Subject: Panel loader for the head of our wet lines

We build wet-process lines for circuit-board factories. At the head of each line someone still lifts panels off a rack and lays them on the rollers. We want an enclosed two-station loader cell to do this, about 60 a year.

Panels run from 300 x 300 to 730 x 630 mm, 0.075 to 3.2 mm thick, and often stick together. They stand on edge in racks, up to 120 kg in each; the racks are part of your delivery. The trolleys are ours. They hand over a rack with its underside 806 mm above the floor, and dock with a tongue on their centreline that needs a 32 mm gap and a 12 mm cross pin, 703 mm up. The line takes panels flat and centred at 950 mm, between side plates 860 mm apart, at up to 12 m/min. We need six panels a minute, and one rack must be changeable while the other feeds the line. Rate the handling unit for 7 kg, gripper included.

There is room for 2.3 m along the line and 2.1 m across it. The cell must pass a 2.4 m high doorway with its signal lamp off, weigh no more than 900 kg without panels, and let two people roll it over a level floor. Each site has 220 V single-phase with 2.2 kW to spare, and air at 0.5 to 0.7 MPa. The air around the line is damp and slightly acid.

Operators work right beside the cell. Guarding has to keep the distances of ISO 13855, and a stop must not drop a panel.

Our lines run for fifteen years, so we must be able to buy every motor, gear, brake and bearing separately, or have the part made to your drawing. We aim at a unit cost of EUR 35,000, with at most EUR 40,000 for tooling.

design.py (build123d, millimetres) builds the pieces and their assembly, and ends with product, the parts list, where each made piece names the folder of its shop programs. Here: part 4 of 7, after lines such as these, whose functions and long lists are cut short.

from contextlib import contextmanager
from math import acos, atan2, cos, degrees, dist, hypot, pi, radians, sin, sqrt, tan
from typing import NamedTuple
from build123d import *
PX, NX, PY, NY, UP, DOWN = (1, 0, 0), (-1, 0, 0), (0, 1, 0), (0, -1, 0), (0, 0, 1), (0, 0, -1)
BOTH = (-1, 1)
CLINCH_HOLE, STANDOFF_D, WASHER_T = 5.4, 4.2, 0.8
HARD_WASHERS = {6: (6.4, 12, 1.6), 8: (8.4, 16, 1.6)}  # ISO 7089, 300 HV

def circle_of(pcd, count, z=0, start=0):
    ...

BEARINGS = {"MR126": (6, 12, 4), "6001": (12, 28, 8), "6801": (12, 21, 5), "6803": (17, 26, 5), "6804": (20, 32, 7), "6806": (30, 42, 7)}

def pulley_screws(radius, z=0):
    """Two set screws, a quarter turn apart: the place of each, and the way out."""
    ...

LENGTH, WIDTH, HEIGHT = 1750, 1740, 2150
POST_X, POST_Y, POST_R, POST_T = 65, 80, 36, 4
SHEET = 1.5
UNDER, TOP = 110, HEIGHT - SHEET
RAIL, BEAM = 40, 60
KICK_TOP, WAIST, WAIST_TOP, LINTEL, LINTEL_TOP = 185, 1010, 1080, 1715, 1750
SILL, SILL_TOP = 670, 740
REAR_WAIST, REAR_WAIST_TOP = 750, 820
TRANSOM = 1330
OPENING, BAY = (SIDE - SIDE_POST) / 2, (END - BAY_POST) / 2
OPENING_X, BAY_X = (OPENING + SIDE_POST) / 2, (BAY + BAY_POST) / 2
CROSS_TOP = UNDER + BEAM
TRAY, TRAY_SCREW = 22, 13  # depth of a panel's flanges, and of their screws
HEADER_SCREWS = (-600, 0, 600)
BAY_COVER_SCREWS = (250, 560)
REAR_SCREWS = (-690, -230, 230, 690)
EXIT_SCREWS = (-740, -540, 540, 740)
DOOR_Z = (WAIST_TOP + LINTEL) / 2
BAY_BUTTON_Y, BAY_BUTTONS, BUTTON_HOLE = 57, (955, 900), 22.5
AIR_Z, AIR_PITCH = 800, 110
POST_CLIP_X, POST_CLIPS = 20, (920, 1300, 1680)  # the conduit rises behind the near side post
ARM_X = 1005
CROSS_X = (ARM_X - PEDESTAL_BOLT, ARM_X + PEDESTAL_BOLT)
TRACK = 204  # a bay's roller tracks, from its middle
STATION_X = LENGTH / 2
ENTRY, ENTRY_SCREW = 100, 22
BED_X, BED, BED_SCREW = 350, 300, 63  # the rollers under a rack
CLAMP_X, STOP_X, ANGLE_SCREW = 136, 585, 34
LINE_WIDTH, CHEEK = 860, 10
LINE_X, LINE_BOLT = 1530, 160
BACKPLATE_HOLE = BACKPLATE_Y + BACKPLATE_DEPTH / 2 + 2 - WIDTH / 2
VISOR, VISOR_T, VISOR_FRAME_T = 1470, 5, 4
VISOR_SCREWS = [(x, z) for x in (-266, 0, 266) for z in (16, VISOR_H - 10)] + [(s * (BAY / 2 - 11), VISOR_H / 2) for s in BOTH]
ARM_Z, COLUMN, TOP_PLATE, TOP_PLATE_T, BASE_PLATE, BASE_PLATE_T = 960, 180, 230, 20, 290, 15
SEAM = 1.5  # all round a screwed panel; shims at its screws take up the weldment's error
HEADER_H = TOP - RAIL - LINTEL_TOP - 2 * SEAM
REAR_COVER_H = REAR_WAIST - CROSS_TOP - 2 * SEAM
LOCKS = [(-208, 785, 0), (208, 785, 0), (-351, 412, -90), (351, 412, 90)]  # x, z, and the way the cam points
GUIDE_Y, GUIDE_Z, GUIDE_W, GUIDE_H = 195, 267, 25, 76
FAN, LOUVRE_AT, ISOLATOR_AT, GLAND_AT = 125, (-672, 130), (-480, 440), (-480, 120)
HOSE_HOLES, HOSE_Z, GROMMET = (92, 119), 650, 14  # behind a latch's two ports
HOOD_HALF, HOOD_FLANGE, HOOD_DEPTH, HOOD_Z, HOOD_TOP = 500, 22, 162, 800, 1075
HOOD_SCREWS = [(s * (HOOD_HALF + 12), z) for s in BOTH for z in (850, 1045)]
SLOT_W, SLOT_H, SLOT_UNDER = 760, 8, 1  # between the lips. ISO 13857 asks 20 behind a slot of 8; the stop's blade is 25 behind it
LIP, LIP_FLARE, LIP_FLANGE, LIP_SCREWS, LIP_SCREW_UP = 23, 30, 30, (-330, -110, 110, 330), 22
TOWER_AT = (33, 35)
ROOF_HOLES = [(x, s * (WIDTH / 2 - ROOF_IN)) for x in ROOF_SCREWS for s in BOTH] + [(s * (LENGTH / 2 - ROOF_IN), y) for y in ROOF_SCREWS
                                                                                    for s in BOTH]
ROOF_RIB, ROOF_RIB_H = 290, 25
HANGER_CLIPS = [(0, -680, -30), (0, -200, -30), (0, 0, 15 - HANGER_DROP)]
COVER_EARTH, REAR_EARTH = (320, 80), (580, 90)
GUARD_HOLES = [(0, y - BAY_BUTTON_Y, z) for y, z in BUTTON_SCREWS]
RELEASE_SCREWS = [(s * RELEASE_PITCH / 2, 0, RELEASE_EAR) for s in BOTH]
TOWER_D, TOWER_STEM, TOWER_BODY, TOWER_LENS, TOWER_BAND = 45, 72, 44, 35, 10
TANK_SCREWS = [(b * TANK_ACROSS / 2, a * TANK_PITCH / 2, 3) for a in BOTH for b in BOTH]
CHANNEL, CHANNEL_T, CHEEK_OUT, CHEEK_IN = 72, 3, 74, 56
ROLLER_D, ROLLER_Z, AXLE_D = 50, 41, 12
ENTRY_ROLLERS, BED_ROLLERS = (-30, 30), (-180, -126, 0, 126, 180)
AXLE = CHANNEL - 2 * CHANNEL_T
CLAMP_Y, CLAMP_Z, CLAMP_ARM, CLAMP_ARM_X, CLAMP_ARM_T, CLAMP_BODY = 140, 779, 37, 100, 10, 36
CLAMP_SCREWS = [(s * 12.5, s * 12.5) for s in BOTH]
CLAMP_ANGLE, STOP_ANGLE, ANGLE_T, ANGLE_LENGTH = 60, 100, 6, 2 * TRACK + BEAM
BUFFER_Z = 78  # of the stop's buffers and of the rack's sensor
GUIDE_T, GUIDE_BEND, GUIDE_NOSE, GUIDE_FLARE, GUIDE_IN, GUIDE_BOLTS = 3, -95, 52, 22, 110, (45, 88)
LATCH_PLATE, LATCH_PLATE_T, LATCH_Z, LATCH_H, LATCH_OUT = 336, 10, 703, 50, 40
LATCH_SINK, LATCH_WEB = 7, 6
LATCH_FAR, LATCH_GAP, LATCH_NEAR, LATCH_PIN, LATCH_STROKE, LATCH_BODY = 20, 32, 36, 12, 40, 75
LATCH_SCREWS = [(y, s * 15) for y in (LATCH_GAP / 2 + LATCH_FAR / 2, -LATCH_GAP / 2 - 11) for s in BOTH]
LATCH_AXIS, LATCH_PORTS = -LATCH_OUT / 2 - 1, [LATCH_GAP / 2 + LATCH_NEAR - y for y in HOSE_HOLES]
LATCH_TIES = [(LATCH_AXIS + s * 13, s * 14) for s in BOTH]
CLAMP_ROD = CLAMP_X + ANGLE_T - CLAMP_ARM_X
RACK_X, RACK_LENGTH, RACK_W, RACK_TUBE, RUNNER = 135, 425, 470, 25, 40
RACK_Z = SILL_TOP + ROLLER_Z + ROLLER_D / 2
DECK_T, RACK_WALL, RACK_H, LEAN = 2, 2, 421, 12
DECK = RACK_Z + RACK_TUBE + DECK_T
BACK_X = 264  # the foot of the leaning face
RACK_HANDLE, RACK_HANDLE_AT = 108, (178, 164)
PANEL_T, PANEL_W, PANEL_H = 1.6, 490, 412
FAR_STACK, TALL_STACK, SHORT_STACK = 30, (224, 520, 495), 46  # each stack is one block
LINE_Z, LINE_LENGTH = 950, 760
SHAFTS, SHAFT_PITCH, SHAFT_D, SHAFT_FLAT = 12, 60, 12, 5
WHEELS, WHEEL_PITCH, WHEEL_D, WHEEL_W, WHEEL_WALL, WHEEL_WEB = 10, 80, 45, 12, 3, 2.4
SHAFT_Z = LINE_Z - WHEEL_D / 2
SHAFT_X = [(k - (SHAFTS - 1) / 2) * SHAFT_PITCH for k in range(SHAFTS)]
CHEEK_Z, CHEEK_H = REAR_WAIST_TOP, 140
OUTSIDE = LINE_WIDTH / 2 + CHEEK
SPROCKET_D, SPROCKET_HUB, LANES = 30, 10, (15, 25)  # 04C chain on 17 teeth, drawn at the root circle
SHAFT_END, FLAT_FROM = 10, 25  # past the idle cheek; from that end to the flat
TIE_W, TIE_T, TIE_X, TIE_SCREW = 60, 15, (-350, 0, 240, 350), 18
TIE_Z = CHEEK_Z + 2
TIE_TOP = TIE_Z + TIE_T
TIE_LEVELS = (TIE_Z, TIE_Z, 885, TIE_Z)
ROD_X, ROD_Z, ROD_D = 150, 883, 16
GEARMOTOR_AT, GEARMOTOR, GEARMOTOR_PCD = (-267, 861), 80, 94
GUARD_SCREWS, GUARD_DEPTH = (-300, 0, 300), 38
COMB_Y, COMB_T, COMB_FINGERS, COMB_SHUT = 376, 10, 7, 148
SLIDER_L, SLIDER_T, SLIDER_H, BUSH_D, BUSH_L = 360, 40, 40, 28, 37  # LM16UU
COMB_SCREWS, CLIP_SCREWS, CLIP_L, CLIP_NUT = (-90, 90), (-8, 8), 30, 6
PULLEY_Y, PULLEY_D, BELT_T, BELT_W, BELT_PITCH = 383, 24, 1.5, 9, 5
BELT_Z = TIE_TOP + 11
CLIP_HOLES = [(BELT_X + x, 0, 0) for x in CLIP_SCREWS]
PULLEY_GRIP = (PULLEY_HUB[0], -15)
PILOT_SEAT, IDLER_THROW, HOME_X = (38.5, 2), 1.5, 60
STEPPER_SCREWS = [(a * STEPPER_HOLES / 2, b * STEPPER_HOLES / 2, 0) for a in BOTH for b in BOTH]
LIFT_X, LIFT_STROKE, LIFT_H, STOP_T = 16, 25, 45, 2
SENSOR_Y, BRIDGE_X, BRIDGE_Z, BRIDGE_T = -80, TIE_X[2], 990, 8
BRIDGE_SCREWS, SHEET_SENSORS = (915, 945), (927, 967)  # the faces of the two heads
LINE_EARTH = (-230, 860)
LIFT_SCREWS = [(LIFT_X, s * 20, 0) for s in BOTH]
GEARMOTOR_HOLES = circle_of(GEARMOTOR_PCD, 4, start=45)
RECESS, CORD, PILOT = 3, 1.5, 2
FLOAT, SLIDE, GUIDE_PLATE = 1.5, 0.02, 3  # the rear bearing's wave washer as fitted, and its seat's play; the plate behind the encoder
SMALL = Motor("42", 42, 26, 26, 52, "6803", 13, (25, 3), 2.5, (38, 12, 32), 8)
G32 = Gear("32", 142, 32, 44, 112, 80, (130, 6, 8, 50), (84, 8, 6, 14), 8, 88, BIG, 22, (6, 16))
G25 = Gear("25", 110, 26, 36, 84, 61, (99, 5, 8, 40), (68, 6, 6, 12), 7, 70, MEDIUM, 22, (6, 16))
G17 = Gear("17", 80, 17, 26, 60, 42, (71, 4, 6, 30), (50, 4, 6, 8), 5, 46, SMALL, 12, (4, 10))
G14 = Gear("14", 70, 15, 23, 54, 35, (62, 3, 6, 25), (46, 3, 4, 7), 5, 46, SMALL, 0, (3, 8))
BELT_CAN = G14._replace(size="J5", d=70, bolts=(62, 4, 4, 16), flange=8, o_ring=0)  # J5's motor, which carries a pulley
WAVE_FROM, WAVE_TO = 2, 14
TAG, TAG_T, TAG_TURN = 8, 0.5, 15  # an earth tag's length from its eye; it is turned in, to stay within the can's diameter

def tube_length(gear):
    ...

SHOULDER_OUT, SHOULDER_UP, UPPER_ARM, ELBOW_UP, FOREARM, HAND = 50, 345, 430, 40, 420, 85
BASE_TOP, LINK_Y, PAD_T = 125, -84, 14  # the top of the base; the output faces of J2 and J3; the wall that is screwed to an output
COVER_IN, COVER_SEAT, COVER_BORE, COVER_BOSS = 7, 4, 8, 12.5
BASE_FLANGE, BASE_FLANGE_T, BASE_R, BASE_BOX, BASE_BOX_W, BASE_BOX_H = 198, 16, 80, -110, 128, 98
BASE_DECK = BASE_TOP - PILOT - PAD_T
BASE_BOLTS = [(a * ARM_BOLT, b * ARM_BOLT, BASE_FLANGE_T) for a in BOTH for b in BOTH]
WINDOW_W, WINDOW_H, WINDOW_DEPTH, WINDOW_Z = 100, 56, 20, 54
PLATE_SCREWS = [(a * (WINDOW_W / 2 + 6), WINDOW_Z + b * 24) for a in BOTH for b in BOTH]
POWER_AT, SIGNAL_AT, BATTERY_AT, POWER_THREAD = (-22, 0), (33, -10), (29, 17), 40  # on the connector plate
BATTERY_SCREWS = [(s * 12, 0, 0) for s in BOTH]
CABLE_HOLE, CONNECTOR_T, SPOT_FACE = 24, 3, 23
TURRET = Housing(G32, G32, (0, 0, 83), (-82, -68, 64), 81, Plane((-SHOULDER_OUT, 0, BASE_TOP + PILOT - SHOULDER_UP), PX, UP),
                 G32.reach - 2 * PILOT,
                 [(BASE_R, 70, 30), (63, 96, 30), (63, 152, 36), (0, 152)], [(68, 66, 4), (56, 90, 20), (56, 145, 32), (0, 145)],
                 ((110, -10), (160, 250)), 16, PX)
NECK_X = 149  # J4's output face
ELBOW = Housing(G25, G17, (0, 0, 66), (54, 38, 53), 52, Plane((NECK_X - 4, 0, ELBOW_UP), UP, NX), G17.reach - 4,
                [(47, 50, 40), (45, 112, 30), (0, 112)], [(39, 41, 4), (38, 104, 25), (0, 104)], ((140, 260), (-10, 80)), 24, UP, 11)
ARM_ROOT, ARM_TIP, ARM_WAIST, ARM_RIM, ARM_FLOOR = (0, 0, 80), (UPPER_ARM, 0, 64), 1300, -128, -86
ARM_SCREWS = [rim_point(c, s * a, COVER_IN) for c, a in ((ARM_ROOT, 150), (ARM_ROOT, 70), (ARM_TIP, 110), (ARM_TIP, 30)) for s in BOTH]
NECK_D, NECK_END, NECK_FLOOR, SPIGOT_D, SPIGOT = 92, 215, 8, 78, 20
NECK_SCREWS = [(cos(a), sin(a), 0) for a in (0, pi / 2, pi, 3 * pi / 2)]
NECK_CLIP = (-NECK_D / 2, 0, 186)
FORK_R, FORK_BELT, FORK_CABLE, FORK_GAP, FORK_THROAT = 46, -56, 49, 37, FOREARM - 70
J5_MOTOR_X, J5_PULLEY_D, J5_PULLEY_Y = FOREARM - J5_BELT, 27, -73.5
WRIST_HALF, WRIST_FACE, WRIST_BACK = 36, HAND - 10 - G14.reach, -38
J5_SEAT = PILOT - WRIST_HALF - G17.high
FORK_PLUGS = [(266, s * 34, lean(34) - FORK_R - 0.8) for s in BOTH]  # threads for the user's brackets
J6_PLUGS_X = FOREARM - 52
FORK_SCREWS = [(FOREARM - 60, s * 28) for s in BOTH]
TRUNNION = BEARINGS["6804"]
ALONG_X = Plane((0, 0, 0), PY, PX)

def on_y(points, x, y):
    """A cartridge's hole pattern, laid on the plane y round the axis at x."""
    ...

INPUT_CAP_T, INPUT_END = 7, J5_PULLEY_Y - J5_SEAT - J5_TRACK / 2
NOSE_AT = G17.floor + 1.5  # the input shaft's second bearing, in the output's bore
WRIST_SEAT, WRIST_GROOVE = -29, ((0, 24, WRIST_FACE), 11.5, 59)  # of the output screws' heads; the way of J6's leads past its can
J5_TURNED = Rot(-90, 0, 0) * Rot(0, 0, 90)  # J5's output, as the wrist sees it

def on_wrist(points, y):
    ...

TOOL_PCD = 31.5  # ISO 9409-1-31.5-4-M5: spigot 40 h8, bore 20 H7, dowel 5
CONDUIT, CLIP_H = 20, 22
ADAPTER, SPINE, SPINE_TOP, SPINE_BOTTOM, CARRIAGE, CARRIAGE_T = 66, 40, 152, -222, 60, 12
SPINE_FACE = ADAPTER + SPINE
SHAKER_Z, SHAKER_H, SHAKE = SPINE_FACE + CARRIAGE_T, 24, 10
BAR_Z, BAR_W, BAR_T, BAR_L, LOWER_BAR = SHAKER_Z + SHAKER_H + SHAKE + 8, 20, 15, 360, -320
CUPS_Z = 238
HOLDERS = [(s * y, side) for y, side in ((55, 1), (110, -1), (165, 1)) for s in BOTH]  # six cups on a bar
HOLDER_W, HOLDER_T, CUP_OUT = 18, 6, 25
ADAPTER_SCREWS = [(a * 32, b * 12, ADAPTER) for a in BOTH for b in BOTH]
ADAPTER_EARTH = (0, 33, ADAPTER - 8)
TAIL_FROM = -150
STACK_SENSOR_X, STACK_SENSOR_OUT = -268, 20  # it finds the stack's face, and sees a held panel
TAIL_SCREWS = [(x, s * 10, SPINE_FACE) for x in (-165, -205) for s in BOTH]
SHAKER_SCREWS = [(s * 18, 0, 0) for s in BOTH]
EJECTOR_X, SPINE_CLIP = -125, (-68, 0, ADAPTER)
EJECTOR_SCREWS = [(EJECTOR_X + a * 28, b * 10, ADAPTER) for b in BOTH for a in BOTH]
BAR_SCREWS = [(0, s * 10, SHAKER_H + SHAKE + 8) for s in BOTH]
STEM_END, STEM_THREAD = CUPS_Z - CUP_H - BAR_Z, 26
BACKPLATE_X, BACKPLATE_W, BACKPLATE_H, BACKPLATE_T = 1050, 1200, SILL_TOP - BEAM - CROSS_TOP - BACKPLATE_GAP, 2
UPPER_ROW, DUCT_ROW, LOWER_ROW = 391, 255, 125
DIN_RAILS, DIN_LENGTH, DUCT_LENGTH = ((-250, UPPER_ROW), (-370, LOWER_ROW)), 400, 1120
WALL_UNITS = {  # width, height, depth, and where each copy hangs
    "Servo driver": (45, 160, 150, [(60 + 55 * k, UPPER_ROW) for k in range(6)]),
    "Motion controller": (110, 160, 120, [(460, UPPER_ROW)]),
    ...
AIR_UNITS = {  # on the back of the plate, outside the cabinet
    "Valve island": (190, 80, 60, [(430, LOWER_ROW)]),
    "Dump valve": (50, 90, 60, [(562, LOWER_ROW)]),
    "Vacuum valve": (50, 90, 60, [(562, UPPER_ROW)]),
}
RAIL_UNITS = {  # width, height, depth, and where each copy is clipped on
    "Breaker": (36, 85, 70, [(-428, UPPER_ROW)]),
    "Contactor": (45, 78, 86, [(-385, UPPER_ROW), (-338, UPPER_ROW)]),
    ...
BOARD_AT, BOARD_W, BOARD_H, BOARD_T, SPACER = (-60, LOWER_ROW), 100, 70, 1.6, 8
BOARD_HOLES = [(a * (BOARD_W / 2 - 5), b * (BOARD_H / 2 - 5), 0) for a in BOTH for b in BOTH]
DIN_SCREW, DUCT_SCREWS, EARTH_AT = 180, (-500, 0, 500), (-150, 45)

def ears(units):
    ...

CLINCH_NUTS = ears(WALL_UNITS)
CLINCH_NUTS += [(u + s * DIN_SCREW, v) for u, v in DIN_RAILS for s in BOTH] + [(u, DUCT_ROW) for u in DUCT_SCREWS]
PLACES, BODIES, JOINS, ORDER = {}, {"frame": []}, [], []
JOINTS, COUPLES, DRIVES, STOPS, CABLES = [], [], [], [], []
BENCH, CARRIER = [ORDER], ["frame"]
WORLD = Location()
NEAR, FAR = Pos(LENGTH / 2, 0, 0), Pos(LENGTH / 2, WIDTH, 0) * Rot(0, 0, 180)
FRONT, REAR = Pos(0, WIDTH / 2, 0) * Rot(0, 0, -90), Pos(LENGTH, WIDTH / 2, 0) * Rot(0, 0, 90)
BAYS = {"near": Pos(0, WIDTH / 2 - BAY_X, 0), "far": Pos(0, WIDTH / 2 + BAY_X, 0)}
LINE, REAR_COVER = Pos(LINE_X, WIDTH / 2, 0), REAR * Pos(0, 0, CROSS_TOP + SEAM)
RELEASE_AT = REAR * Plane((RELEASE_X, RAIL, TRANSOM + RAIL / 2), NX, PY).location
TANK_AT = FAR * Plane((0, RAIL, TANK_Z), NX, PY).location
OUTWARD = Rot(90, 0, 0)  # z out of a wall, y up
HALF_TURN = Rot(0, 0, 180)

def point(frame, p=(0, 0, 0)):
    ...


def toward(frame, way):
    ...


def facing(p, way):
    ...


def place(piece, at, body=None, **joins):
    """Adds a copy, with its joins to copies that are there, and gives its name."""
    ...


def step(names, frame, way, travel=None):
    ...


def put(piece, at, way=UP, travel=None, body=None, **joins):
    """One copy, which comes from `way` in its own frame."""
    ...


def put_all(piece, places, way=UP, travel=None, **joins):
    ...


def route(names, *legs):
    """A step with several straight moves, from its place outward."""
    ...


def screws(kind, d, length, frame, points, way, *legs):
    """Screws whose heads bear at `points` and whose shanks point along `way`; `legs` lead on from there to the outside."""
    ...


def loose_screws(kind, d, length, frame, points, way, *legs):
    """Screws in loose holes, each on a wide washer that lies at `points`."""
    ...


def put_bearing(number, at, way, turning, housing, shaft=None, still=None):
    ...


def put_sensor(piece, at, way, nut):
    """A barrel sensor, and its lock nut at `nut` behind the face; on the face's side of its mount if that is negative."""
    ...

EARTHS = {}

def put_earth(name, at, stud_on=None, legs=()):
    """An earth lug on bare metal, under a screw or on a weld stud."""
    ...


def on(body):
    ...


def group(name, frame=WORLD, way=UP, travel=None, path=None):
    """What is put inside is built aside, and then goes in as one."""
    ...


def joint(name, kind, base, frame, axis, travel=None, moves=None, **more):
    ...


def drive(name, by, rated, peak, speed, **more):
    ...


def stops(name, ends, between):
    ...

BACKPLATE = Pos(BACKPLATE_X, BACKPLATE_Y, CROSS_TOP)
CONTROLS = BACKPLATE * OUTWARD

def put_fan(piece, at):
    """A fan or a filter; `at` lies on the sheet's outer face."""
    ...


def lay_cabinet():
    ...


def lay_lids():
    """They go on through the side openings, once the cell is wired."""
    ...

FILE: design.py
def lay_controls():
    face, back = CONTROLS, CONTROLS * Pos(0, 0, -BACKPLATE_T)
    with group("backplate", BACKPLATE, PX, 1400):
        plate, board = put("Backplate", BACKPLATE), face * Pos(*BOARD_AT, 0)
        put_all("Clinch nut", [back * facing((u, v, 0), DOWN) for u, v in CLINCH_NUTS], press=plate)
        put_all("Clinch nut", [face * Pos(u, v, 0) for u, v in ears(AIR_UNITS)], press=plate)
        put_all("Standoff", [board * Pos(u, v, -BACKPLATE_T) for u, v, _ in BOARD_HOLES], DOWN, press=plate)
        put("Duct", face * Pos(0, DUCT_ROW, 0))
        screws("Button", 4, 8, face, [(u, DUCT_ROW, 2) for u in DUCT_SCREWS], DOWN)
        for u, v in DIN_RAILS:
            bar = put("DIN rail", face * Pos(u, v, 0))
            screws("Button", 4, 8, face, [(u + s * DIN_SCREW, v, 1) for s in BOTH], DOWN)
            end = 1 if v == UPPER_ROW else -1
            for x, piece in sorted((x, piece) for piece, (*_, places) in RAIL_UNITS.items() for x, y in places if y == v)[::end]:
                slide = u + end * (DIN_LENGTH / 2 + RAIL_UNITS[piece][0] / 2 + 2) - x
                route([place(piece, face * Pos(x, v, 0), clamp=bar)], (slide, 0, 0), (0, -170, 0))
        for piece, (*_, places) in WALL_UNITS.items():
            put_all(piece, [face * Pos(u, v, 0) for u, v in places])
        screws("Button", 4, 8, face, [(u, v, 3) for u, v in ears(WALL_UNITS)], DOWN)
        put("Cable lug", face * Pos(*EARTH_AT, 0))
        screws("Button", 5, 12, face, [(*EARTH_AT, 1)], DOWN)
        put("Nut M5", back * facing((*EARTH_AT, 0), DOWN))
        put("Field board", board * Pos(0, 0, SPACER))
        screws("Button", 3, 6, board * Pos(0, 0, SPACER + BOARD_T), BOARD_HOLES, DOWN)
        lay_cabinet()
        for piece, (*_, places) in AIR_UNITS.items():
            put_all(piece, [back * Pos(u, v, 0) * Rot(0, 180, 0) for u, v in places])
        screws("Button", 4, 8, back, [(u, v, -3) for u, v in ears(AIR_UNITS)], UP)
    y = BACKPLATE_HOLE + WIDTH / 2
    loose_screws("Button", 6, 10, WORLD, [(x, y, CROSS_TOP + BACKPLATE_T) for x in CROSS_X], DOWN, (0, 60, 50), (900, 0, 0))
    route([place("Backplate shim", Pos(STATION_X, y, CROSS_TOP + BACKPLATE_H) * Rot(0, 0, 90))], (60, 0, 0), (0, 0, HEIGHT))
    loose_screws("Button", 6, 16, WORLD, [(STATION_X, y, CROSS_TOP + BACKPLATE_H - BACKPLATE_T)], UP, (0, 60, 0), (900, 0, 0))


def put_pulley(piece, at, screw, radius, z=0, **joins):
    """A pulley and its two set screws, whose sockets lie at `radius`."""
    name = put(piece, at, **joins)
    for socket, way in pulley_screws(radius, z):
        put(screw, at * facing(socket, way), travel=12)
    return name


HOME_Y = -COMB_Y - COMB_T - SLIDER_T - 1.5


def lay_line():
    along_y = Rot(-90, 0, 0)
    with group("conveyor", path=[[0, 0, 70], [800, 0, 0]]):
        near = put("Idle cheek", LINE * Pos(0, -LINE_WIDTH / 2, 0), NY)
        for x, z, carries in zip(TIE_X, TIE_LEVELS, ("Stop", "Belt", "Sensor", "Stop")):
            put(f"{carries} tie", LINE * Pos(x, 0, z), PY)
        ends = [(x + s * TIE_SCREW, z + TIE_T / 2) for x, z in zip(TIE_X, TIE_LEVELS) for s in BOTH] + [(s * ROD_X, ROD_Z) for s in BOTH]
        screws("Cap", 6, 20, LINE, [(x, -OUTSIDE, z) for x, z in ends[:-2]], PY)

        motor, idler = LINE * Pos(0, -PULLEY_Y, TIE_Z), LINE * Pos(0, PULLEY_Y, TIE_TOP)
        with group("stepper", motor, DOWN):
            stepper = step([place("Stepper", motor), place("Stepper shaft", motor, "centring pulley")], motor, DOWN)
            with on("centring pulley"):
                pulley = put_pulley("Centring pulley", LINE * Pos(0, -PULLEY_Y, BELT_Z), "Set screw M4x6", 4 + 6, PULLEY_GRIP[1])
        screws("Button", 4, 20, motor * Pos(0, 0, TIE_T), STEPPER_SCREWS, DOWN)
        wheel = step([place("Idler stud", idler), place("Idler", LINE * Pos(0, PULLEY_Y, BELT_Z), "idler")], idler, UP)[1]
        put("Nut M6", idler * facing((IDLER_THROW, 0, -TIE_T), DOWN))
        belt = place("Centring belt", LINE * Pos(0, -PULLEY_Y, BELT_Z) * Rot(0, 0, 90))
        BENCH[-1].append({"put": [belt], "in_place": "wound"})
        put_sensor("Photo switch", LINE * Pos(0, 0, TIE_TOP + 22), UP, -22)
        put_sensor("Double sheet sensor", LINE * Pos(BRIDGE_X, SENSOR_Y, SHEET_SENSORS[0]), UP, TIE_LEVELS[2] + TIE_T - SHEET_SENSORS[0])
        put_sensor("Home sensor", LINE * facing((HOME_X, HOME_Y, ROD_Z), PY), DOWN, OUTSIDE + HOME_Y)
        put_earth("line", LINE * Pos(0, -OUTSIDE, 0) * OUTWARD * Pos(*LINE_EARTH, 0) * Rot(0, 0, -90))
        joint("centring pulley", "hinge", "frame", motor, UP)
        joint("idler", "hinge", "frame", idler, UP)
        COUPLES.append({"follows": "idler", "drive": "centring pulley", "between": [wheel, pulley], "belt": belt})

        with group("aligner"):
            rods = put_all("Guide rod", [LINE * Pos(s * ROD_X, 0, ROD_Z) * along_y for s in BOTH])
            for turn, side in ((0, "far"), (180, "near")):
                frame = LINE * Rot(0, 0, turn)
                collar = put("Collar", frame * Pos(ROD_X, COMB_SHUT - 10, ROD_Z) * along_y, travel=320, clamp=rods[turn == 0])
                comb, slider = frame * Pos(0, COMB_Y + COMB_T, ROD_Z), frame * Pos(0, COMB_Y, ROD_Z)
                with on(f"{side} comb"), group(f"{side} comb", frame, PY, 100):
                    bar = put("Slider", comb)
                    put_all("Linear bush", [comb * Pos(s * ROD_X, 0, 0) * along_y for s in BOTH], glue=bar)
                    fingers = put("Comb", comb, NY)
                    screws("Button", 5, 20, slider, [(x, 0, 0) for x in COMB_SCREWS], PY)
                    clip = put("Belt clip", slider, NY)
                    put_all("Nut M4", [slider * Plane((x, -CLIP_NUT, 0), PX, NY).location for x, _, _ in CLIP_HOLES])
                    heads = screws("Cap", 4, 60, comb * Pos(0, SLIDER_T, 0), CLIP_HOLES, NY)
                name = "centring" if side == "near" else "far comb"
                joint(name, "slide", "frame", slider, NY, [0, COMB_Y - COMB_SHUT], moves=f"{side} comb")
                stops(name, [0, COMB_Y - COMB_SHUT], [(heads[0], near if side == "near" else "Drive cheek-1"), (fingers, collar)])
                rate = pi * (PULLEY_D + BELT_T) / 360
                if side == "near":
                    COUPLES.append({"follows": "centring pulley", "drive": name, "ratio": round(-1 / rate, 4), "between": [pulley, clip],
                                    "belt": belt})
                else:
                    COUPLES.append({"follows": name, "drive": "centring pulley", "ratio": round(-rate, 5), "between": [clip, pulley],
                                    "belt": belt})
        drive("centring", stepper, 45, 90, 400)
        screws("Cap", 6, 20, LINE, [(x, -OUTSIDE, z) for x, z in ends[-2:]], PY)

        lift = LINE * Pos(TIE_X[-1] + LIFT_X, 0, TIE_TOP) * HALF_TURN  # the stop stands past the last shaft
        cylinder = step([place("Lift cylinder", lift), place("Lift plate", lift, "panel stop")], lift, UP)
        screws("Cap", 5, 25, LINE * Pos(TIE_X[-1], 0, TIE_Z), LIFT_SCREWS, UP)
        with on("panel stop"):
            put("Panel stop", lift * Pos(0, 0, LIFT_H + 8))
            screws("Button", 5, 8, lift, [(-2, y, LIFT_H + 10) for _, y, _ in LIFT_SCREWS], DOWN)
        joint("panel stop", "slide", "frame", lift, UP, [0, LIFT_STROKE])
        stops("panel stop", [0, LIFT_STROKE], [cylinder] * 2)
        drive("panel stop", cylinder, 85, 120, 200)

        shafts = []
        for k, x in enumerate(SHAFT_X):
            axis, body = LINE * Pos(x, 0, SHAFT_Z) * along_y, f"shaft {k + 1}"
            inner = put_bearing("6001", axis * Pos(0, 0, -OUTSIDE), DOWN, body, near)
            with on(body), group(body, axis, UP):
                shafts.append(put("Line shaft", axis * Pos(0, 0, -OUTSIDE - SHAFT_END), press=inner))
                offset = (k % 2 - 0.5) * WHEEL_PITCH / 4
                for j in range(WHEELS):
                    z = (j - (WHEELS - 1) / 2) * WHEEL_PITCH + offset
                    put("Line wheel", axis * Pos(0, 0, z), travel=OUTSIDE + 40 - z, press=shafts[-1])
            put("Bearing collar", axis * facing((0, 0, -OUTSIDE), DOWN), body=body, clamp=shafts[-1])
            joint(body, "hinge", "frame", axis, UP)
        far = put("Drive cheek", LINE * Pos(0, LINE_WIDTH / 2, 0), PY)
        screws("Cap", 6, 20, LINE, [(x, OUTSIDE, z) for x, z in ends], NY)

        motor = LINE * Pos(GEARMOTOR_AT[0], LINE_WIDTH / 2, GEARMOTOR_AT[1]) * along_y
        unit = [place("Gearmotor", motor), place("Gearmotor shaft", motor, "conveyor")]
        route(unit, (0, -42, 0), (0, 0, -100))
        screws("Button", 5, 20, motor * Pos(0, 0, CHEEK), GEARMOTOR_HOLES, DOWN)
        joint("conveyor", "hinge", "frame", motor, UP)
        drive("conveyor", unit, 6, 10, 600)
        hubs = [("conveyor", motor * Pos(0, 0, CHEEK))] + [(f"shaft {k + 1}", LINE * Pos(x, OUTSIDE, SHAFT_Z) * along_y)
                                                           for k, x in enumerate(SHAFT_X)]
        sprockets = []
        for k, (body, hub) in enumerate(hubs):
            if k:
                put_bearing("6001", hub * Pos(0, 0, -8), UP, body, far, shafts[k - 1])
            with on(body):
                sprockets.append(put("Sprocket", hub))
                put("Set screw M4x6", hub * facing((SHAFT_FLAT + 6, 0, 6), PX), travel=10)
        for k, ((before, start), (body, end)) in enumerate(zip(hubs, hubs[1:])):
            lane = Plane(point(start, (0, 0, LANES[k % 2])), x_dir=end.position - start.position, z_dir=PY)
            chain = place("Chain" if k else "Motor chain", lane.location)
            BENCH[-1].append({"put": [chain], "in_place": "wound"})
            COUPLES.append({"follows": body, "drive": before, "between": [sprockets[k + 1], sprockets[k]], "belt": chain})
        put("Chain guard", LINE * Pos(0, OUTSIDE + GUARD_DEPTH, CHEEK_Z + 1) * HALF_TURN, NY)
        screws("Button", 4, 8, LINE, [(x, OUTSIDE - CHEEK / 2, CHEEK_Z + CHEEK_H + SHEET) for x in GUARD_SCREWS], DOWN)
        put("Sensor bridge", LINE * Pos(BRIDGE_X, 0, 0), NY)
        screws("Button", 5, 16, LINE, [(BRIDGE_X, -OUTSIDE - BRIDGE_T, z) for z in BRIDGE_SCREWS], PY)
        put_sensor("Double sheet sensor", LINE * facing((BRIDGE_X, SENSOR_Y, SHEET_SENSORS[1]), DOWN), DOWN, BRIDGE_Z - SHEET_SENSORS[1])
    loose_screws("Cap", 5, 50, LINE, [(a * LINE_BOLT, b * (LINE_WIDTH + CHEEK) / 2, CHEEK_Z - RAIL) for a in BOTH for b in BOTH], UP,
                 (0, 0, -50), (500, 0, 0))


def lay_station(side):
    bay = BAYS[side]
    for piece, x in (("Clamp bar", CLAMP_X), ("Rack stop", STOP_X)):
        put(piece, bay * Pos(x, 0, SILL_TOP))
        loose_screws("Button", 6, 16, bay, [(x + ANGLE_SCREW, s * TRACK, SILL_TOP + ANGLE_T) for s in BOTH], DOWN)
    for piece, x, foot, rollers in (("Entry bracket", ENTRY / 2, ENTRY / 2 - ENTRY_SCREW, ENTRY_ROLLERS),
                                    ("Roller bed", BED_X, BED_SCREW, BED_ROLLERS)):
        for s in BOTH:
            channel = bay * Pos(x, s * TRACK, SILL_TOP) * Rot(0, 0, 90 - 90 * s)
            put(piece, channel)
            screws("Button", 6, 10, channel, [(a * foot, 0, CHANNEL_T) for a in BOTH], DOWN)
            for u in rollers:
                axis = channel * Pos(u, 0, ROLLER_Z) * Rot(-90, 0, 0)
                with group(f"roller {len(PLACES.get('Roller', [])) + 1}", channel):
                    put("Roller axle", axis)
                    put("Roller", axis, travel=AXLE + 5)
            for a in BOTH:
                screws("Button", 6, 12, channel, [(u, a * CHANNEL / 2, ROLLER_Z) for u in rollers], (0, -a, 0))
    put_sensor("Photo switch", bay * facing((STOP_X, 0, SILL_TOP + BUFFER_Z), NX), DOWN, ANGLE_T)
    put_all("Buffer", [bay * facing((STOP_X, s * CLAMP_Y, SILL_TOP + BUFFER_Z), NX) for s in BOTH])
    opened = {}
    for s in BOTH:
        name = f"{side} clamp {(s + 3) // 2}"
        axis = bay * Plane((CLAMP_X + ANGLE_T, s * CLAMP_Y, CLAMP_Z), NY, NX).location
        cylinder = step([place("Clamp cylinder", axis * Rot(0, 0, 90)), place("Clamp rod", axis, name)], axis, DOWN)
        screws("Button", 5, 16, bay * Pos(CLAMP_X, s * CLAMP_Y, CLAMP_Z), [(0, u, v) for u, v in CLAMP_SCREWS], PX)
        with on(name):
            with group(name, axis):
                put("Clamp arm", axis * Pos(0, 0, CLAMP_ROD - CLAMP_ARM_T))
                put("Buffer", axis * facing((0, CLAMP_ARM, CLAMP_ROD - CLAMP_ARM_T), DOWN))
            screws("Button", 6, 12, axis, [(0, 0, CLAMP_ROD)], DOWN)
        joint(name, "hinge", "frame", axis, (0, 0, -s), [0, 90])
        drive(name, cylinder, 1.5, 2, 180)
        opened[name] = 90

    latch, name = bay * Pos(-LATCH_PLATE_T, 0, LATCH_Z), f"{side} latch"
    put("Latch fork", latch, NX)
    screws("Cap", 5, 40, latch, [(LATCH_SINK - LATCH_OUT, y, z) for y, z in LATCH_SCREWS], PX)
    front = latch * Pos(0, -LATCH_GAP / 2 - LATCH_NEAR, 0)
    cylinder = step([place("Latch cylinder", front), place("Latch pin", front, name)], front, NY)
    put("Reed switch", front, DOWN)
    screws("Cap", 4, 80, front, [(x, -LATCH_BODY, z) for x, z in LATCH_TIES], PY)
    joint(name, "slide", "frame", front * Pos(LATCH_AXIS, 0, 0), PY, [0, LATCH_STROKE])
    stops(name, [0, LATCH_STROKE], [cylinder] * 2)
    drive(name, cylinder, 200, 290, 200)
    for s in BOTH:
        guide = bay * Pos(0, s * GUIDE_Y, GUIDE_Z) * Rot(90 + 90 * s, 0, 0)
        put("Guide", guide, NX, 150)
        for x in GUIDE_BOLTS:
            screws("Button", 8, 12, guide, [(x, GUIDE_T, 0)], NY, (GUIDE_BOLTS[1] - x, -30 * s, 0), (0, 0, 1000))
    return opened


def lay_rack(side, opened):
    bay, name = BAYS[side], f"{side} rack"
    with on(name), group(name, path=[[0, 0, 30], [-700, 0, 0]]):
        tubes = [put("Rack tube", bay * Pos(x + RACK_TUBE, 0, RACK_Z) * Rot(0, 0, 90)) for x in (RACK_X, RACK_X + RACK_LENGTH - RACK_TUBE)]
        runners = [put("Rack runner", bay * Pos(RACK_X + RACK_LENGTH / 2, s * RACK_W / 2, RACK_Z) * Rot(0, 0, 90 + 90 * s), weld=tubes)
                   for s in BOTH]
        deck = put("Rack deck", bay * Pos(RACK_X, 0, DECK - DECK_T), weld=tubes + runners)
        gussets = [put("Rack gusset", bay * Pos(0, y, DECK), weld=deck) for y in (DECK_T - RACK_W / 2, RACK_W / 2)]
        back = put("Rack back", bay * Pos(0, 0, DECK), weld=[deck, *gussets])
        x, z = RACK_HANDLE_AT
        for s in BOTH:
            handle = bay * Plane((x, s * RACK_W / 2, DECK + z), UP, (0, s, 0)).location
            put("Rack handle", handle)
            screws("Button", 4, 10, handle, [(a * RACK_HANDLE / 2, 0, -DECK_T) for a in BOTH], UP)
        foot = bay * Pos(BACK_X, 0, DECK)
        if side == "far":
            put("Thin stack", foot, PX, rests=[deck, back])
            panel = HAND_AT * Pos(-PICK_UP, 0, CUPS_Z)
            put("Panel", panel, DOWN, body="panel")
            joint("panel", "slide", "lower bar", panel, PX, [0, PANEL_H + 30], loose=True)  # it only sticks to the cups
        else:
            tall = put("Tall stack", foot, PX, rests=[deck, back])
            put("Short stack", foot * Pos(TALL_STACK[0], 0, 0), PX, rests=[deck, tall])
    joint(name, "slide", "frame", bay * Pos(RACK_X, 0, RACK_Z), NX, [0, 200], comes_out=True, lifts_off=True, after=opened)


ROBOT = Pos(ARM_X, WIDTH / 2, ARM_Z)  # J1's zero faces the line, so that its dead sector lies between the two racks
POST_CLIPS_AT = [NEAR * Plane((POST_CLIP_X, RAIL, z), UP, PY).location for z in POST_CLIPS]
HANGER_AT = Pos(ARM_X + CLIP_H, WIDTH / 2, TOP - ROOF_RIB_H - SHEET)
HANGER_CLIPS_AT = [HANGER_AT * Plane(p, PY if p[1] else DOWN, NX).location for p in HANGER_CLIPS]
PICK_UP = 376  # up the far stack's face, to the tool's axis
RANGES = {"J1": (-165, 165), "J2": (-70, 88), "J3": (-80, 75), "J4": (-175, 175), "J5": (-122, 122), "J6": (-360, 360)}


def at_rack(back=0, up=0):
    """The tool flange over the far stack, drawn back from it and lifted along it."""
    face = BAYS["far"] * Pos(BACK_X + FAR_STACK, 0, DECK) * Rot(0, -90 - LEAN, 0)
    return face * Pos(PICK_UP + up, 0, -CUPS_Z - PANEL_T - back)


def level(x, y, z, heading):
    """The tool flange with the cups looking down at x, y, z."""
    return Pos(x, y, z + CUPS_Z) * Rot(0, 0, heading) * Rot(180, 0, 0)


def links(q):
    turret = ROBOT * Rot(0, 0, q["J1"]) * Pos(SHOULDER_OUT, 0, SHOULDER_UP)
    upper = turret * Rot(0, q["J2"] - 90, 0)
    elbow = upper * Pos(UPPER_ARM, 0, 0) * Rot(0, 90 + q["J3"], 0)
    forearm = elbow * Pos(0, 0, ELBOW_UP) * Rot(180 + q["J4"], 0, 0)
    wrist = forearm * Pos(FOREARM, 0, 0) * Rot(0, 90 - q["J5"], 0)
    return turret, upper, elbow, forearm, wrist, wrist * Pos(0, 0, HAND) * Rot(0, 0, q["J6"])


def angles(tool):
    """The joint angles for a place of the tool flange, elbow up."""
    x, y, z = point(ROBOT.inverse() * tool, (0, 0, -HAND))
    out, up, fore = hypot(x, y) - SHOULDER_OUT, z - SHOULDER_UP, hypot(FOREARM, ELBOW_UP)
    span = hypot(out, up)
    q = dict.fromkeys(RANGES, 0)
    q["J1"] = degrees(atan2(y, x))
    q["J2"] = 90 - degrees(atan2(up, out) + acos((UPPER_ARM**2 + span**2 - fore**2) / (2 * UPPER_ARM * span)))
    q["J3"] = 90 + degrees(atan2(ELBOW_UP, FOREARM) - acos((UPPER_ARM**2 + fore**2 - span**2) / (2 * UPPER_ARM * fore)))
    x, y, z = toward(links(q)[2].inverse() * tool, UP)
    sign = 1 if z <= 0 else -1
    q["J4"], q["J5"] = degrees(atan2(sign * y, -sign * z)), sign * degrees(acos(x))
    x, y, _ = toward(links(q)[5].inverse() * tool, PX)
    q["J6"] = degrees(atan2(y, x))
    return q


POSE = angles(at_rack())
TURRET_AT, UPPER_AT, ELBOW_AT, FOREARM_AT, WRIST_AT, HAND_AT = links(POSE)
TO_MINUS_Y = Rot(90, 0, 0)
CARTRIDGES = {
    "J1": TURRET_AT * TURRET.mouth.location * Pos(0, 0, TURRET.seat - G32.flange) * Rot(0, 180, 0),
    "J2": TURRET_AT * Pos(0, LINK_Y + G32.high, 0) * TO_MINUS_Y,
    "J3": ELBOW_AT * Pos(0, LINK_Y + G25.high, 0) * TO_MINUS_Y,
    "J4": ELBOW_AT * ELBOW.mouth.location * Pos(0, 0, ELBOW.seat - G17.flange) * Rot(0, 180, 0),
    "J5": FOREARM_AT * Pos(J5_MOTOR_X, FORK_BELT - BELT_CAN.flange, 0) * TO_MINUS_Y * Rot(0, 0, 45),
    "J6": WRIST_AT * Pos(0, 0, WRIST_FACE + G14.flange),
}


def put_connectors(size, power, signal, base):
    put(f"Motor connector {size}", power, DOWN, glue=base)
    put("Encoder connector", signal, DOWN, glue=base)


def put_tag(name, screw, at):
    """An earth tag on bare metal, under a screw of its own."""
    put(f"Earth tag M{screw}", at)
    screws("Cap", screw, round(2 * screw), at, [(0, 0, TAG_T)], DOWN)
    EARTHS[name] = at


def lay_motor(axis, gear):
    """Can, front bearing, stator, rotor and seal. The shaft's tail stays bare, to stand on the anvil while its hub is pressed on."""
    at, m, rotor, still = CARTRIDGES[axis], gear.motor, f"{axis} rotor", CARRIER[-1]
    size = m.size
    can = put(f"Motor can {gear.size}", at)
    front = put_bearing(m.bearing, at * Pos(0, 0, m.front), DOWN, rotor, can)
    put(f"Bore ring {size}", at * Pos(0, 0, m.front - m.snap.thick), DOWN)
    stator = put(f"Stator {m.name}", at, DOWN, glue=can)
    with on(rotor), group(rotor, at, DOWN, 90):
        shaft = put(f"Rotor shaft {size}", at, press=front)
        magnets = put(f"Magnet ring {m.name}", at, DOWN, 90, glue=shaft)
    put(f"Shaft ring {size}", at * Pos(0, 0, m.front + BEARINGS[m.bearing][2]), body=rotor)
    put(f"Shaft seal {size}", at * Pos(0, 0, -RECESS - m.seal[1]), press=can)
    joint(rotor, "hinge", still, at, UP)
    return stator, magnets, shaft


def shut_motor(axis, gear, shaft):
    """Rear bearing, cap, earth tag, brake, encoder and connectors; the shaft now stands on its nose."""
    at, m, rotor = CARTRIDGES[axis], gear.motor, f"{axis} rotor"
    size, large = m.size, m is not SMALL
    put_bearing(m.bearing, at * Pos(0, 0, m.rear), DOWN, rotor, [], shaft)
    with group(f"{axis} cap", at, DOWN):
        cap = put(f"Motor cap {m.name}", at)
        put(f"Lead sleeve {size}", at * Pos(*m.lead(m.cap)), DOWN, glue=cap)
        put(f"Wave washer {size}", at * Pos(0, 0, m.rear - FLOAT))
    screws("Cap", m.screw, 16 if large else 12, at * Pos(0, 0, m.cap), m.cap_holes, UP)
    put_tag(axis, m.screw, at * Pos(*m.earth) * Rot(0, 0, TAG_TURN if m is SMALL else TAG_TURN / 2) * Rot(0, 180, 0))
    step([place(f"Brake {size}", at), place(f"Brake disc {size}", at, rotor, press=shaft)], at, DOWN)
    step([place(f"Encoder {size}", at), place(f"Code ring {size}", at, rotor, press=shaft)], at, DOWN)
    if axis == "J6":  # its connectors stand on the fork
        screws("Cap", m.screw, 25, at, circle_of(m.brake[2], 3, m.tail), UP)
    else:
        back = at * Pos(0, 0, m.tail - GUIDE_PLATE)
        with group(f"{axis} guide", at, DOWN):
            guide = put(f"Tube guide {size}", back)
            if gear.tube:
                put(f"Tube bush {size}", back, press=guide)
        screws("Cap", m.screw, 35 if large else 30, back, circle_of(m.brake[2], 3), UP)
        put_connectors(size, back * Pos(*m.lead(0)), back * Pos(*m.signal(0)), guide)


def put_gear_dowel(gear, at, output, body):
    d, length = gear.dowel
    put(f"Gear dowel {d}", at * Pos(*gear.pin(gear.high - length / 2)[0]), body=body, press=output)


def put_output_screws(gear, frame, points, way):
    """Hardened washers spread the screws' preload on the casting."""
    d = gear.out[1]
    put_all(f"Hard washer M{d}", [frame * facing(p, -Vector(way)) for p in points])
    screws("Cap", d, 25, frame, [Vector(p) - Vector(way) * HARD_WASHERS[d][2] for p in points], way)


def lay_cartridge(axis, gear, output_body, link, turns, ratio, rated, peak, speed):
    """One whole drive, screwed into the link at hand. turns: 1 if the joint's axis is the cartridge's, seen from its can."""
    at, rotor = CARTRIDGES[axis], f"{axis} rotor"
    clocked = Plane(point(at), toward(link, PX), toward(at, UP)).location
    with group(f"{axis} cartridge", at, UP, 170):
        stator, magnets, shaft = lay_motor(axis, gear)
        if not gear.tube:
            put("Bore plug", at * Pos(0, 0, WAVE_TO - 4), body=rotor, press=shaft)
        wave = put(f"{axis} wave generator", at, body=rotor, press=shaft)
        shut_motor(axis, gear, shaft)
        put(f"O-ring {gear.o_ring}", at * Pos(0, 0, 0.4 * CORD - RECESS))
        with group(f"{axis} gear", at, UP, 160):
            output = place(f"{axis} gear output", clocked, output_body)
            step([place(f"{axis} gear ring", at), output], at, UP)
            put_gear_dowel(gear, clocked, output, output_body)
            if gear.tube:
                tube = put(f"Cable tube {gear.size}", at * Pos(0, 0, gear.high - tube_length(gear)), travel=160, body=output_body, glue=output)
                put(f"V-ring {gear.tube}", at, DOWN, 130, output_body, press=tube)
    _, d, _, length = gear.bolts
    screws("Cap", d, length, at, gear.ring_holes(gear.ring), DOWN)
    COUPLES.append({"follows": rotor, "drive": axis, "ratio": -turns * ratio, "between": [wave, output], "unit": True})
    drive(axis, (stator, magnets), rated, peak, speed, brake=True)


def cover(piece, frame, y, way, places):
    put(piece, frame, way)
    screws("Cap", 4, 12, frame, [(u, y + way[1] * COVER_SEAT, v) for u, v in places], -Vector(way))


NECK_AT = FOREARM_AT * ALONG_X.location
CONNECTORS = ROBOT * Plane((BASE_BOX, 0, WINDOW_Z), NY, NX).location
J6_PLUGS = [FOREARM_AT * Plane((J6_PLUGS_X, FORK_CABLE, z), PX, NY).location for z in (7, -7)]
CLIPS = {"forearm": NECK_AT * Plane(NECK_CLIP, UP, NX).location, "hand": HAND_AT * Plane(SPINE_CLIP, PY, DOWN).location}

def lay_arm():
    """Every screw in the arm and the gripper goes in with thread locker; the gears' screws are of class 12.9."""
    chain = ("frame", "turret", "upper arm", "elbow", "forearm", "wrist", "hand")
    axes = ((ROBOT, UP), (TURRET_AT, PY), (ELBOW_AT, PY), (FOREARM_AT, PX), (WRIST_AT, NY), (HAND_AT, UP))
    for k, ((name, ends), (frame, axis)) in enumerate(zip(RANGES.items(), axes)):
        joint(name, "hinge", chain[k], frame, axis, [round(end - POSE[name], 1) for end in ends], moves=chain[k + 1])
    with group("arm", travel=1300):
        with on("turret"):
            put("Turret", TURRET_AT)
            lay_cartridge("J1", G32, "frame", ROBOT, 1, 100, 175, 430, 148)
            lay_cartridge("J2", G32, "upper arm", UPPER_AT, -1, 120, 175, 455, 148)
            cover("Turret cover", TURRET_AT, TURRET.face, PY, TURRET.screws)
        with group("base", ROBOT, DOWN):
            put("Base", ROBOT)
        put_output_screws(G32, ROBOT, G32.out_holes(BASE_DECK), UP)
        plate = CONNECTORS
        with group("connector plate", plate):
            put("Connector plate", plate)
            for piece, d, at in (("Power socket", POWER_THREAD, POWER_AT), ("Socket", 22, SIGNAL_AT)):
                put(piece, plate * Pos(*at, CONNECTOR_T))
                put(f"Lock nut M{d}", plate * Pos(*at, 0) * Rot(180, 0, 0))
            put("Battery", plate * Pos(*BATTERY_AT, 0), DOWN)
            screws("Button", 3, 10, plate * Pos(*BATTERY_AT, CONNECTOR_T), BATTERY_SCREWS, DOWN)
        screws("Button", 4, 10, plate, [(y, z - WINDOW_Z, CONNECTOR_T) for y, z in PLATE_SCREWS], DOWN)

        with on("upper arm"):
            put("Upper arm", UPPER_AT, NY)
            put_output_screws(G32, UPPER_AT, on_y(G32.out_holes(), 0, LINK_Y - PAD_T), PY)
        with on("elbow"), group("elbow", ELBOW_AT, PY):
            put("Elbow", ELBOW_AT)
            lay_cartridge("J3", G25, "upper arm", UPPER_AT, 1, 100, 87, 204, 222)
            lay_cartridge("J4", G17, "forearm", NECK_AT, 1, 80, 18, 54, 222)
            cover("Elbow cover", ELBOW_AT, ELBOW.face, PY, ELBOW.screws)
        with on("upper arm"):
            put_output_screws(G25, UPPER_AT, on_y(G25.out_holes(), UPPER_ARM, LINK_Y - PAD_T), PY)
            cover("Upper arm cover", UPPER_AT, ARM_RIM, NY, ARM_SCREWS)

        with on("forearm"):
            put("Forearm neck", NECK_AT)
            screws("Cap", 4, 14, NECK_AT, G17.out_holes(NECK_X + NECK_FLOOR), DOWN)
            fork = put("Fork", FOREARM_AT, PX)
            for out in map(Vector, NECK_SCREWS):
                screws("Sunk", 5, 14, NECK_AT, [out * NECK_D / 2 + Vector(0, 0, NECK_END - SPIGOT / 2)], -out)
            put_all("Set screw M4x6", [FOREARM_AT * facing(p, DOWN) for p in FORK_PLUGS], travel=12)
            gear = FOREARM_AT * Pos(FOREARM, J5_SEAT, 0) * Rot(-90, 0, 0)
            turned = WRIST_AT * Pos(0, J5_SEAT, 0) * J5_TURNED
            side = WRIST_AT * Rot(-90, 0, 0)
            wrist = place("Wrist", WRIST_AT, "wrist")
            step([wrist], FOREARM_AT, PX, 100)
            with group("J5 gear", gear, DOWN):
                output = place("J5 gear output", turned, "wrist")
                step([place("J5 gear ring", gear), output], gear, DOWN)
                put_gear_dowel(G17, turned, output, "wrist")
            heads = [WRIST_AT * facing(p, PY) for p in on_wrist(G17.out_holes(), WRIST_SEAT)]
            put_all("Cap screw M4x12", heads, travel=FORK_CABLE - WRIST_SEAT + 20, body="wrist")
            with group("trunnion", side, UP):  # it is pressed into the wrist against an anvil in the flexspline's cup, which is still open
                trunnion = put("Trunnion", side, body="wrist", press=wrist)
                put_bearing("6804", side * Pos(0, 0, FORK_CABLE - TRUNNION[2]), DOWN, "wrist", [], trunnion)
                put("Trunnion liner", side, body="wrist", press=trunnion)
            with group("J5 input", gear, DOWN):  # pressed together on the bench; its nose slides into the output, with retaining compound
                cap = put("Input cap", gear)
                inner = put_bearing("6801", gear * Pos(0, 0, 1 - BEARINGS["6801"][2]), UP, "J5 input", cap)
                shaft = put("Input shaft", gear, body="J5 input", press=inner)
                wave = put("J5 wave generator", turned, body="J5 input", press=shaft)
                nose = gear * Pos(0, 0, NOSE_AT)
                step([place("Bearing MR126 outer", nose, "wrist", glue=output), place("Bearing MR126 inner", nose, "J5 input", press=shaft)],
                     nose, UP)
            screws("Cap", 4, 30, gear, G17.ring_holes(-INPUT_CAP_T), UP)
            with group("J5 motor", CARTRIDGES["J5"], UP, 100):
                stator, magnets, rotor = lay_motor("J5", BELT_CAN)
                with on("J5 rotor"):
                    driver = put_pulley("Motor pulley", FOREARM_AT * Pos(J5_MOTOR_X, J5_PULLEY_Y, 0) * TO_MINUS_Y, "Set screw M3x5", 8 + 5,
                                        press=rotor)
                shut_motor("J5", BELT_CAN, rotor)
            put_all("Washer M4", [CARTRIDGES["J5"] * Pos(*p) for p in BELT_CAN.ring_holes()])
            screws("Cap", 4, 16, CARTRIDGES["J5"], BELT_CAN.ring_holes(WASHER_T), DOWN)
            with on("J5 input"):
                driven = put_pulley("Input pulley", FOREARM_AT * Pos(FOREARM, J5_PULLEY_Y, 0) * TO_MINUS_Y * HALF_TURN, "Set screw M3x5",
                                    6 + 5)
            belt = place("Wrist belt", FOREARM_AT * Pos(J5_MOTOR_X, J5_PULLEY_Y, 0) * TO_MINUS_Y)
            BENCH[-1].append({"put": [belt], "in_place": "wound"})
            put_connectors("small", *J6_PLUGS, fork)
            cover("Belt cover", FOREARM_AT, FORK_BELT, NY, FORK_SCREWS)
            joint("J5 input", "hinge", "forearm", gear, UP)
            COUPLES.append({"follows": "J5 input", "drive": "J5", "ratio": 80, "between": [wave, output], "unit": True})
            COUPLES.append({"follows": "J5 rotor", "drive": "J5 input", "between": [driver, driven], "belt": belt})
            drive("J5", (stator, magnets), 18, 54, 222, brake=True)
        with on("wrist"):
            lay_cartridge("J6", G14, "hand", HAND_AT, 1, 50, 7, 23, 360)
        with on("forearm"):
            cover("Cable cover", FOREARM_AT, FORK_CABLE, PY, FORK_SCREWS)
        with on("hand"):
            flange = put("Tool flange", HAND_AT)
            screws("Cap", 3, 10, HAND_AT, G14.out_holes(-6), DOWN)
            put("Dowel", HAND_AT * Pos(TOOL_PCD / 2, 0, -6), press=flange)
        lay_gripper()
        for body, at in CLIPS.items():
            put("Conduit clip", at, body=body)
    for x, y, z in BASE_BOLTS:
        screws("Cap", 12, 35, ROBOT, [(x, y, z)], DOWN, Vector(toward(ROBOT, (x, y, 0))) * 150)


CUP_PLACES = [(bar, HAND_AT * Pos(x, y, BAR_Z) * Rot(0, 0, 90 - 90 * side)) for bar, x in (("upper bar", 0), ("lower bar", LOWER_BAR))
              for y, side in HOLDERS]


def lay_gripper():
    at, span = HAND_AT, [TAIL_FROM + CARRIAGE / 2, SPINE_TOP - CARRIAGE / 2]
    with on("hand"):
        with group("adapter", at):
            put("Adapter", at)
            put_tag("gripper", 3, at * Plane(ADAPTER_EARTH, NY, DOWN).location)
        screws("Cap", 5, 16, at, circle_of(TOOL_PCD, 4, 8, 45), DOWN)
        module = step([place("Spine", at), place("Spine motor", at), place("Carriage", at, "carriage")], at, UP)[::2]
        screws("Cap", 4, 16, at * Pos(0, 0, -8), ADAPTER_SCREWS, UP)
        tail = put("Tail plate", at * Pos(0, 0, SPINE_FACE))
        screws("Cap", 4, 20, at * Pos(0, 0, CARRIAGE_T), TAIL_SCREWS, DOWN)
        put_sensor("Stack sensor", at * Pos(STACK_SENSOR_X, 0, SHAKER_Z + STACK_SENSOR_OUT), UP, STACK_SENSOR_OUT + CARRIAGE_T)
        put_all("Ejector", [at * Pos(EJECTOR_X, s * 10, ADAPTER) * Rot(180, 0, 0) for s in BOTH])
        screws("Cap", 3, 10, at * Pos(0, 0, -4), EJECTOR_SCREWS, UP)
    joint("span", "slide", "hand", at * Pos(0, 0, SPINE_FACE), PX, span, moves="carriage")
    stops("span", span, [(module[1], tail), module])
    drive("span", module, 100, 200, 100)
    for bar, base, x in (("upper bar", "carriage", 0), ("lower bar", "hand", LOWER_BAR)):
        foot = at * Pos(x, 0, SHAKER_Z)
        with on(base):
            shaker = step([place("Shaker", foot), place("Shaker plate", foot, bar)], foot, UP)
            screws("Cap", 4, 12, foot * Pos(0, 0, 4), SHAKER_SCREWS, DOWN)
        with on(bar):
            with group(bar, foot):
                put("Cup bar", at * Pos(x, 0, BAR_Z))
                holders = [h for owner, h in CUP_PLACES if owner == bar]
                put_all("Cup holder", holders, DOWN)
                put_all("Knob", [h * facing((0, 0, -HOLDER_T), DOWN) for h in holders])
                # A stem gives by 10 against its spring, but is drawn as one piece
                stems = put_all("Cup stem", [h * Pos(CUP_OUT, 0, 0) for h in holders[:-2]])
                stems = stems + put_all("Outer cup stem", [h * Pos(CUP_OUT, 0, 0) for h in holders[-2:]])
                put_all("Thin nut M10x1", [h * Pos(CUP_OUT, 0, 0) for h in holders])
                put_all("Thin nut M10x1", [h * facing((CUP_OUT, 0, -HOLDER_T), DOWN) for h in holders])
                step([place("Cup", h * Pos(CUP_OUT, 0, STEM_END), press=stem) for h, stem in zip(holders, stems)], foot, UP)
            screws("Cap", 4, 20, foot * Pos(0, 0, BAR_T), BAR_SCREWS, DOWN)
        name = bar.replace("bar", "shaker")
        joint(name, "slide", base, foot, DOWN, [0, SHAKE], moves=bar)
        stops(name, [0, SHAKE], [shaker] * 2)
        drive(name, shaker, 85, 120, 300)


def lay_button(at, colour, panel):
    """A 22 mm button with its legend; `at` lies on the panel's face."""
    with group(f"button {len(PLACES.get('Button', [])) + 1}", at):
        put("Button", at)
        put(f"{colour} cap", at * Pos(0, 0, 6))
        put("Label", at, glue=put("Legend", at, DOWN))
    put("Lock nut M22", at * facing((0, 0, -panel), DOWN), travel=45 - panel)


def put_shims(wall, places, way):
    """In a seam, at a panel's screws; `way` crosses the seam."""
    put_all("Shim", [wall * Plane(p, Vector(PY).cross(Vector(way)), way).location for p in places], NY, 30)


def lay_bay_covers():
    for s in BOTH:
        bay = FRONT * Pos(s * BAY_X, 0, 0)
        panel = put("Bay cover", bay * Pos(0, 0, UNDER + 1), NY)
        for a in BOTH:
            put_shims(bay, [(a * (BAY / 2 - SEAM), TRAY_SCREW, z) for z in BAY_COVER_SCREWS], (a, 0, 0))
            screws("Button", 4, 8, bay, [(a * (BAY / 2 - SEAM - SHEET), TRAY_SCREW, z) for z in BAY_COVER_SCREWS], (a, 0, 0), (120, 0, 0),
                   (0, a * 30, 1000))
        put_all("Grommet", [bay * OUTWARD * Pos(x, HOSE_Z, 0) for x in HOSE_HOLES])
        for colour, z in zip(("Green", "Black"), BAY_BUTTONS):
            lay_button(FRONT * Pos(s * (WIDTH / 2 - BAY_BUTTON_Y), 0, z) * OUTWARD, colour, POST_T)
        post = Pos(0, WIDTH / 2 - s * (WIDTH / 2 - BAY_BUTTON_Y), 0)
        put("Contact guard", post * Pos(POST_T, 0, 0), PX, 90)
        screws("Button", 3, 10, post, GUARD_HOLES, PX)
        if s < 0:
            put("Rating plate", bay * Pos(62 - BAY / 2, 0, 630), NY, glue=panel)


def lay_panels():
    for wall, piece in ((NEAR, "Side header"), (FAR, "Side header"), (FRONT, "End header"), (REAR, "End header")):
        header = wall * Pos(0, 0, LINTEL_TOP + SEAM)
        put(piece, header, NY)
        put_shims(header, [(x, TRAY_SCREW, z) for x in HEADER_SCREWS for z in (-SEAM, HEADER_H)], UP)
        screws("Button", 4, 8, header, [(x, TRAY_SCREW, SHEET) for x in HEADER_SCREWS], DOWN)
        screws("Button", 4, 8, header, [(x, TRAY_SCREW, HEADER_H - SHEET) for x in HEADER_SCREWS], UP)
    roof = Pos(LENGTH / 2, WIDTH / 2, TOP)
    with group("roof"):
        ribs = put_all("Roof rib", [roof * Pos(0, s * ROOF_RIB, 0) for s in BOTH], DOWN, weld=put("Roof", roof))
        put("Conduit hanger", HANGER_AT, DOWN, weld=ribs)
        put_all("Conduit clip", HANGER_CLIPS_AT)
        tower = Pos(*TOWER_AT, HEIGHT)
        put("Tower stem", tower)
        put("Lock nut M22", tower * facing((0, 0, -SHEET), DOWN))
        for k, colour in enumerate(("Green", "Amber", "Red")):
            tier = tower * Pos(0, 0, TOWER_STEM + TOWER_BODY + k * (TOWER_LENS + TOWER_BAND))
            put(f"{colour} lens", tier)
            put("Tower band", tier * Pos(0, 0, TOWER_LENS))
    loose_screws("Button", 4, 8, roof, [(x, y, SHEET) for x, y in ROOF_HOLES], DOWN)

    for s in BOTH:
        bay = FRONT * Pos(s * BAY_X, 0, 0)
        put("Visor", bay * Pos(0, 0, VISOR), NY)
        screws("Button", 4, 10, bay, [(x, 0, VISOR + z) for x, z in VISOR_SCREWS], PY)

    rear = REAR_COVER
    with group("rear cover", rear, NY):
        put_earth("rear cover", rear * Plane((REAR_EARTH[0], SHEET, REAR_EARTH[1]), NX, PY).location, put("Rear cover", rear))
        put_fan("Filter", rear * OUTWARD * Pos(*LOUVRE_AT, 0))
        for piece, (u, v) in (("Isolator", ISOLATOR_AT), ("Gland", GLAND_AT)):
            put(piece, rear * OUTWARD * Pos(u, v, 0))
            put("Lock nut M22", rear * OUTWARD * facing((u, v, -SHEET), DOWN))
    put_shims(rear, [(x, TRAY_SCREW, z) for x in HEADER_SCREWS for z in (-SEAM, REAR_COVER_H)], UP)
    screws("Button", 4, 8, rear, [(x, TRAY_SCREW, SHEET) for x in HEADER_SCREWS], DOWN, (-70, 0, 50), (0, 1600, 0))
    screws("Button", 4, 8, rear, [(x, TRAY_SCREW, REAR_COVER_H - SHEET) for x in HEADER_SCREWS], UP, (-70, 0, -30), (0, 1600, 0))
    with group("exit panel", path=[(0, 0, 25), (200, 0, 0)]):
        panel = put("Exit panel", REAR)
        put_all("Clinch nut", [REAR * facing((x, 0, z), PY) for x, z in HOOD_SCREWS], press=panel)
    loose_screws("Button", 4, 8, REAR, [(x, -SHEET, z) for x in EXIT_SCREWS for z in (REAR_WAIST + 55, TRANSOM + 10)], PY)
    hood = REAR * Pos(0, -SHEET, 0)
    with group("exit hood", hood, NY, 200):
        hat = put("Exit hood", hood)
        put("Hood plate", hood * Pos(0, 0, HOOD_TOP), weld=hat)
        put("Hood plate", hood * Pos(0, 0, HOOD_Z - SHEET), DOWN, weld=hat)
        for turn, z in ((0, SLOT_H), (180, 0)):
            lip = hood * Pos(0, SHEET - HOOD_DEPTH, LINE_Z - SLOT_UNDER + z) * Rot(0, turn, 0)
            put("Exit lip", lip, PY, 180)
            screws("Button", 4, 8, lip, [(x, -SHEET, LIP_SCREW_UP) for x in LIP_SCREWS], PY)
            put_all("Nut M4", [lip * facing((x, SHEET, LIP_SCREW_UP), PY) for x in LIP_SCREWS], travel=180)
    screws("Button", 4, 8, hood, [(x, -SHEET, z) for x, z in HOOD_SCREWS], PY)
    put("Brake release", RELEASE_AT)
    screws("Button", 4, 8, RELEASE_AT, RELEASE_SCREWS, DOWN)
    put("Rear pane", REAR, NY)
    screws("Button", 4, 10, REAR, [(x, -VISOR_T, TRANSOM + 30) for x in REAR_SCREWS], PY)
    loose_screws("Button", 4, 12, REAR, [(x, -VISOR_T, LINTEL + 10) for x in REAR_SCREWS], PY)
    air = FAR * Pos(0, 0, AIR_Z) * OUTWARD
    put("Hose grommet", air * facing((0, 0, -RAIL), DOWN))
    put("Air unit", air)
    screws("Button", 4, 8, air, [(0, s * AIR_PITCH / 2, 3) for s in BOTH], DOWN)
    route([place("Air tank", TANK_AT)], (0, -15, 0), (-125, 0, 0), (0, 400, 0))  # in by the side opening, and behind the post
    screws("Button", 4, 8, TANK_AT, TANK_SCREWS, DOWN, (-75, 0, 0), (0, 300, 0))

    lay_lids()
    for side, wall in zip(BAYS, (NEAR, FAR)):
        for s in BOTH:
            at = wall * Pos(s * OPENING_X, 0, KICK_TOP)
            locks = [at * OUTWARD * Pos(x, z, 0) * Rot(0, 0, -turn) for x, z, turn in LOCKS]
            with group(f"side cover {len(PLACES.get('Side cover', [])) + 1}", at, NY):
                stud = at * Plane((-s * COVER_EARTH[0], SHEET, COVER_EARTH[1]), NX, PY).location
                put_earth(f"{side} cover {1 + (point(at)[0] > STATION_X)}", stud, put("Side cover", at))
                put_all("Lock", locks)
                put_all("Lock nut M19", [lock * facing((0, 0, -SHEET), DOWN) for lock in locks])
            for lock, (x, z, _) in zip(locks, LOCKS):
                inward, along = Vector(toward(wall, PY)), Vector(toward(wall, PX))
                route([place("Lock cam", lock)], inward * 30, along * -x, (0, 0, DOOR_Z - KICK_TOP - z), inward * -150)


CURTAINS = []
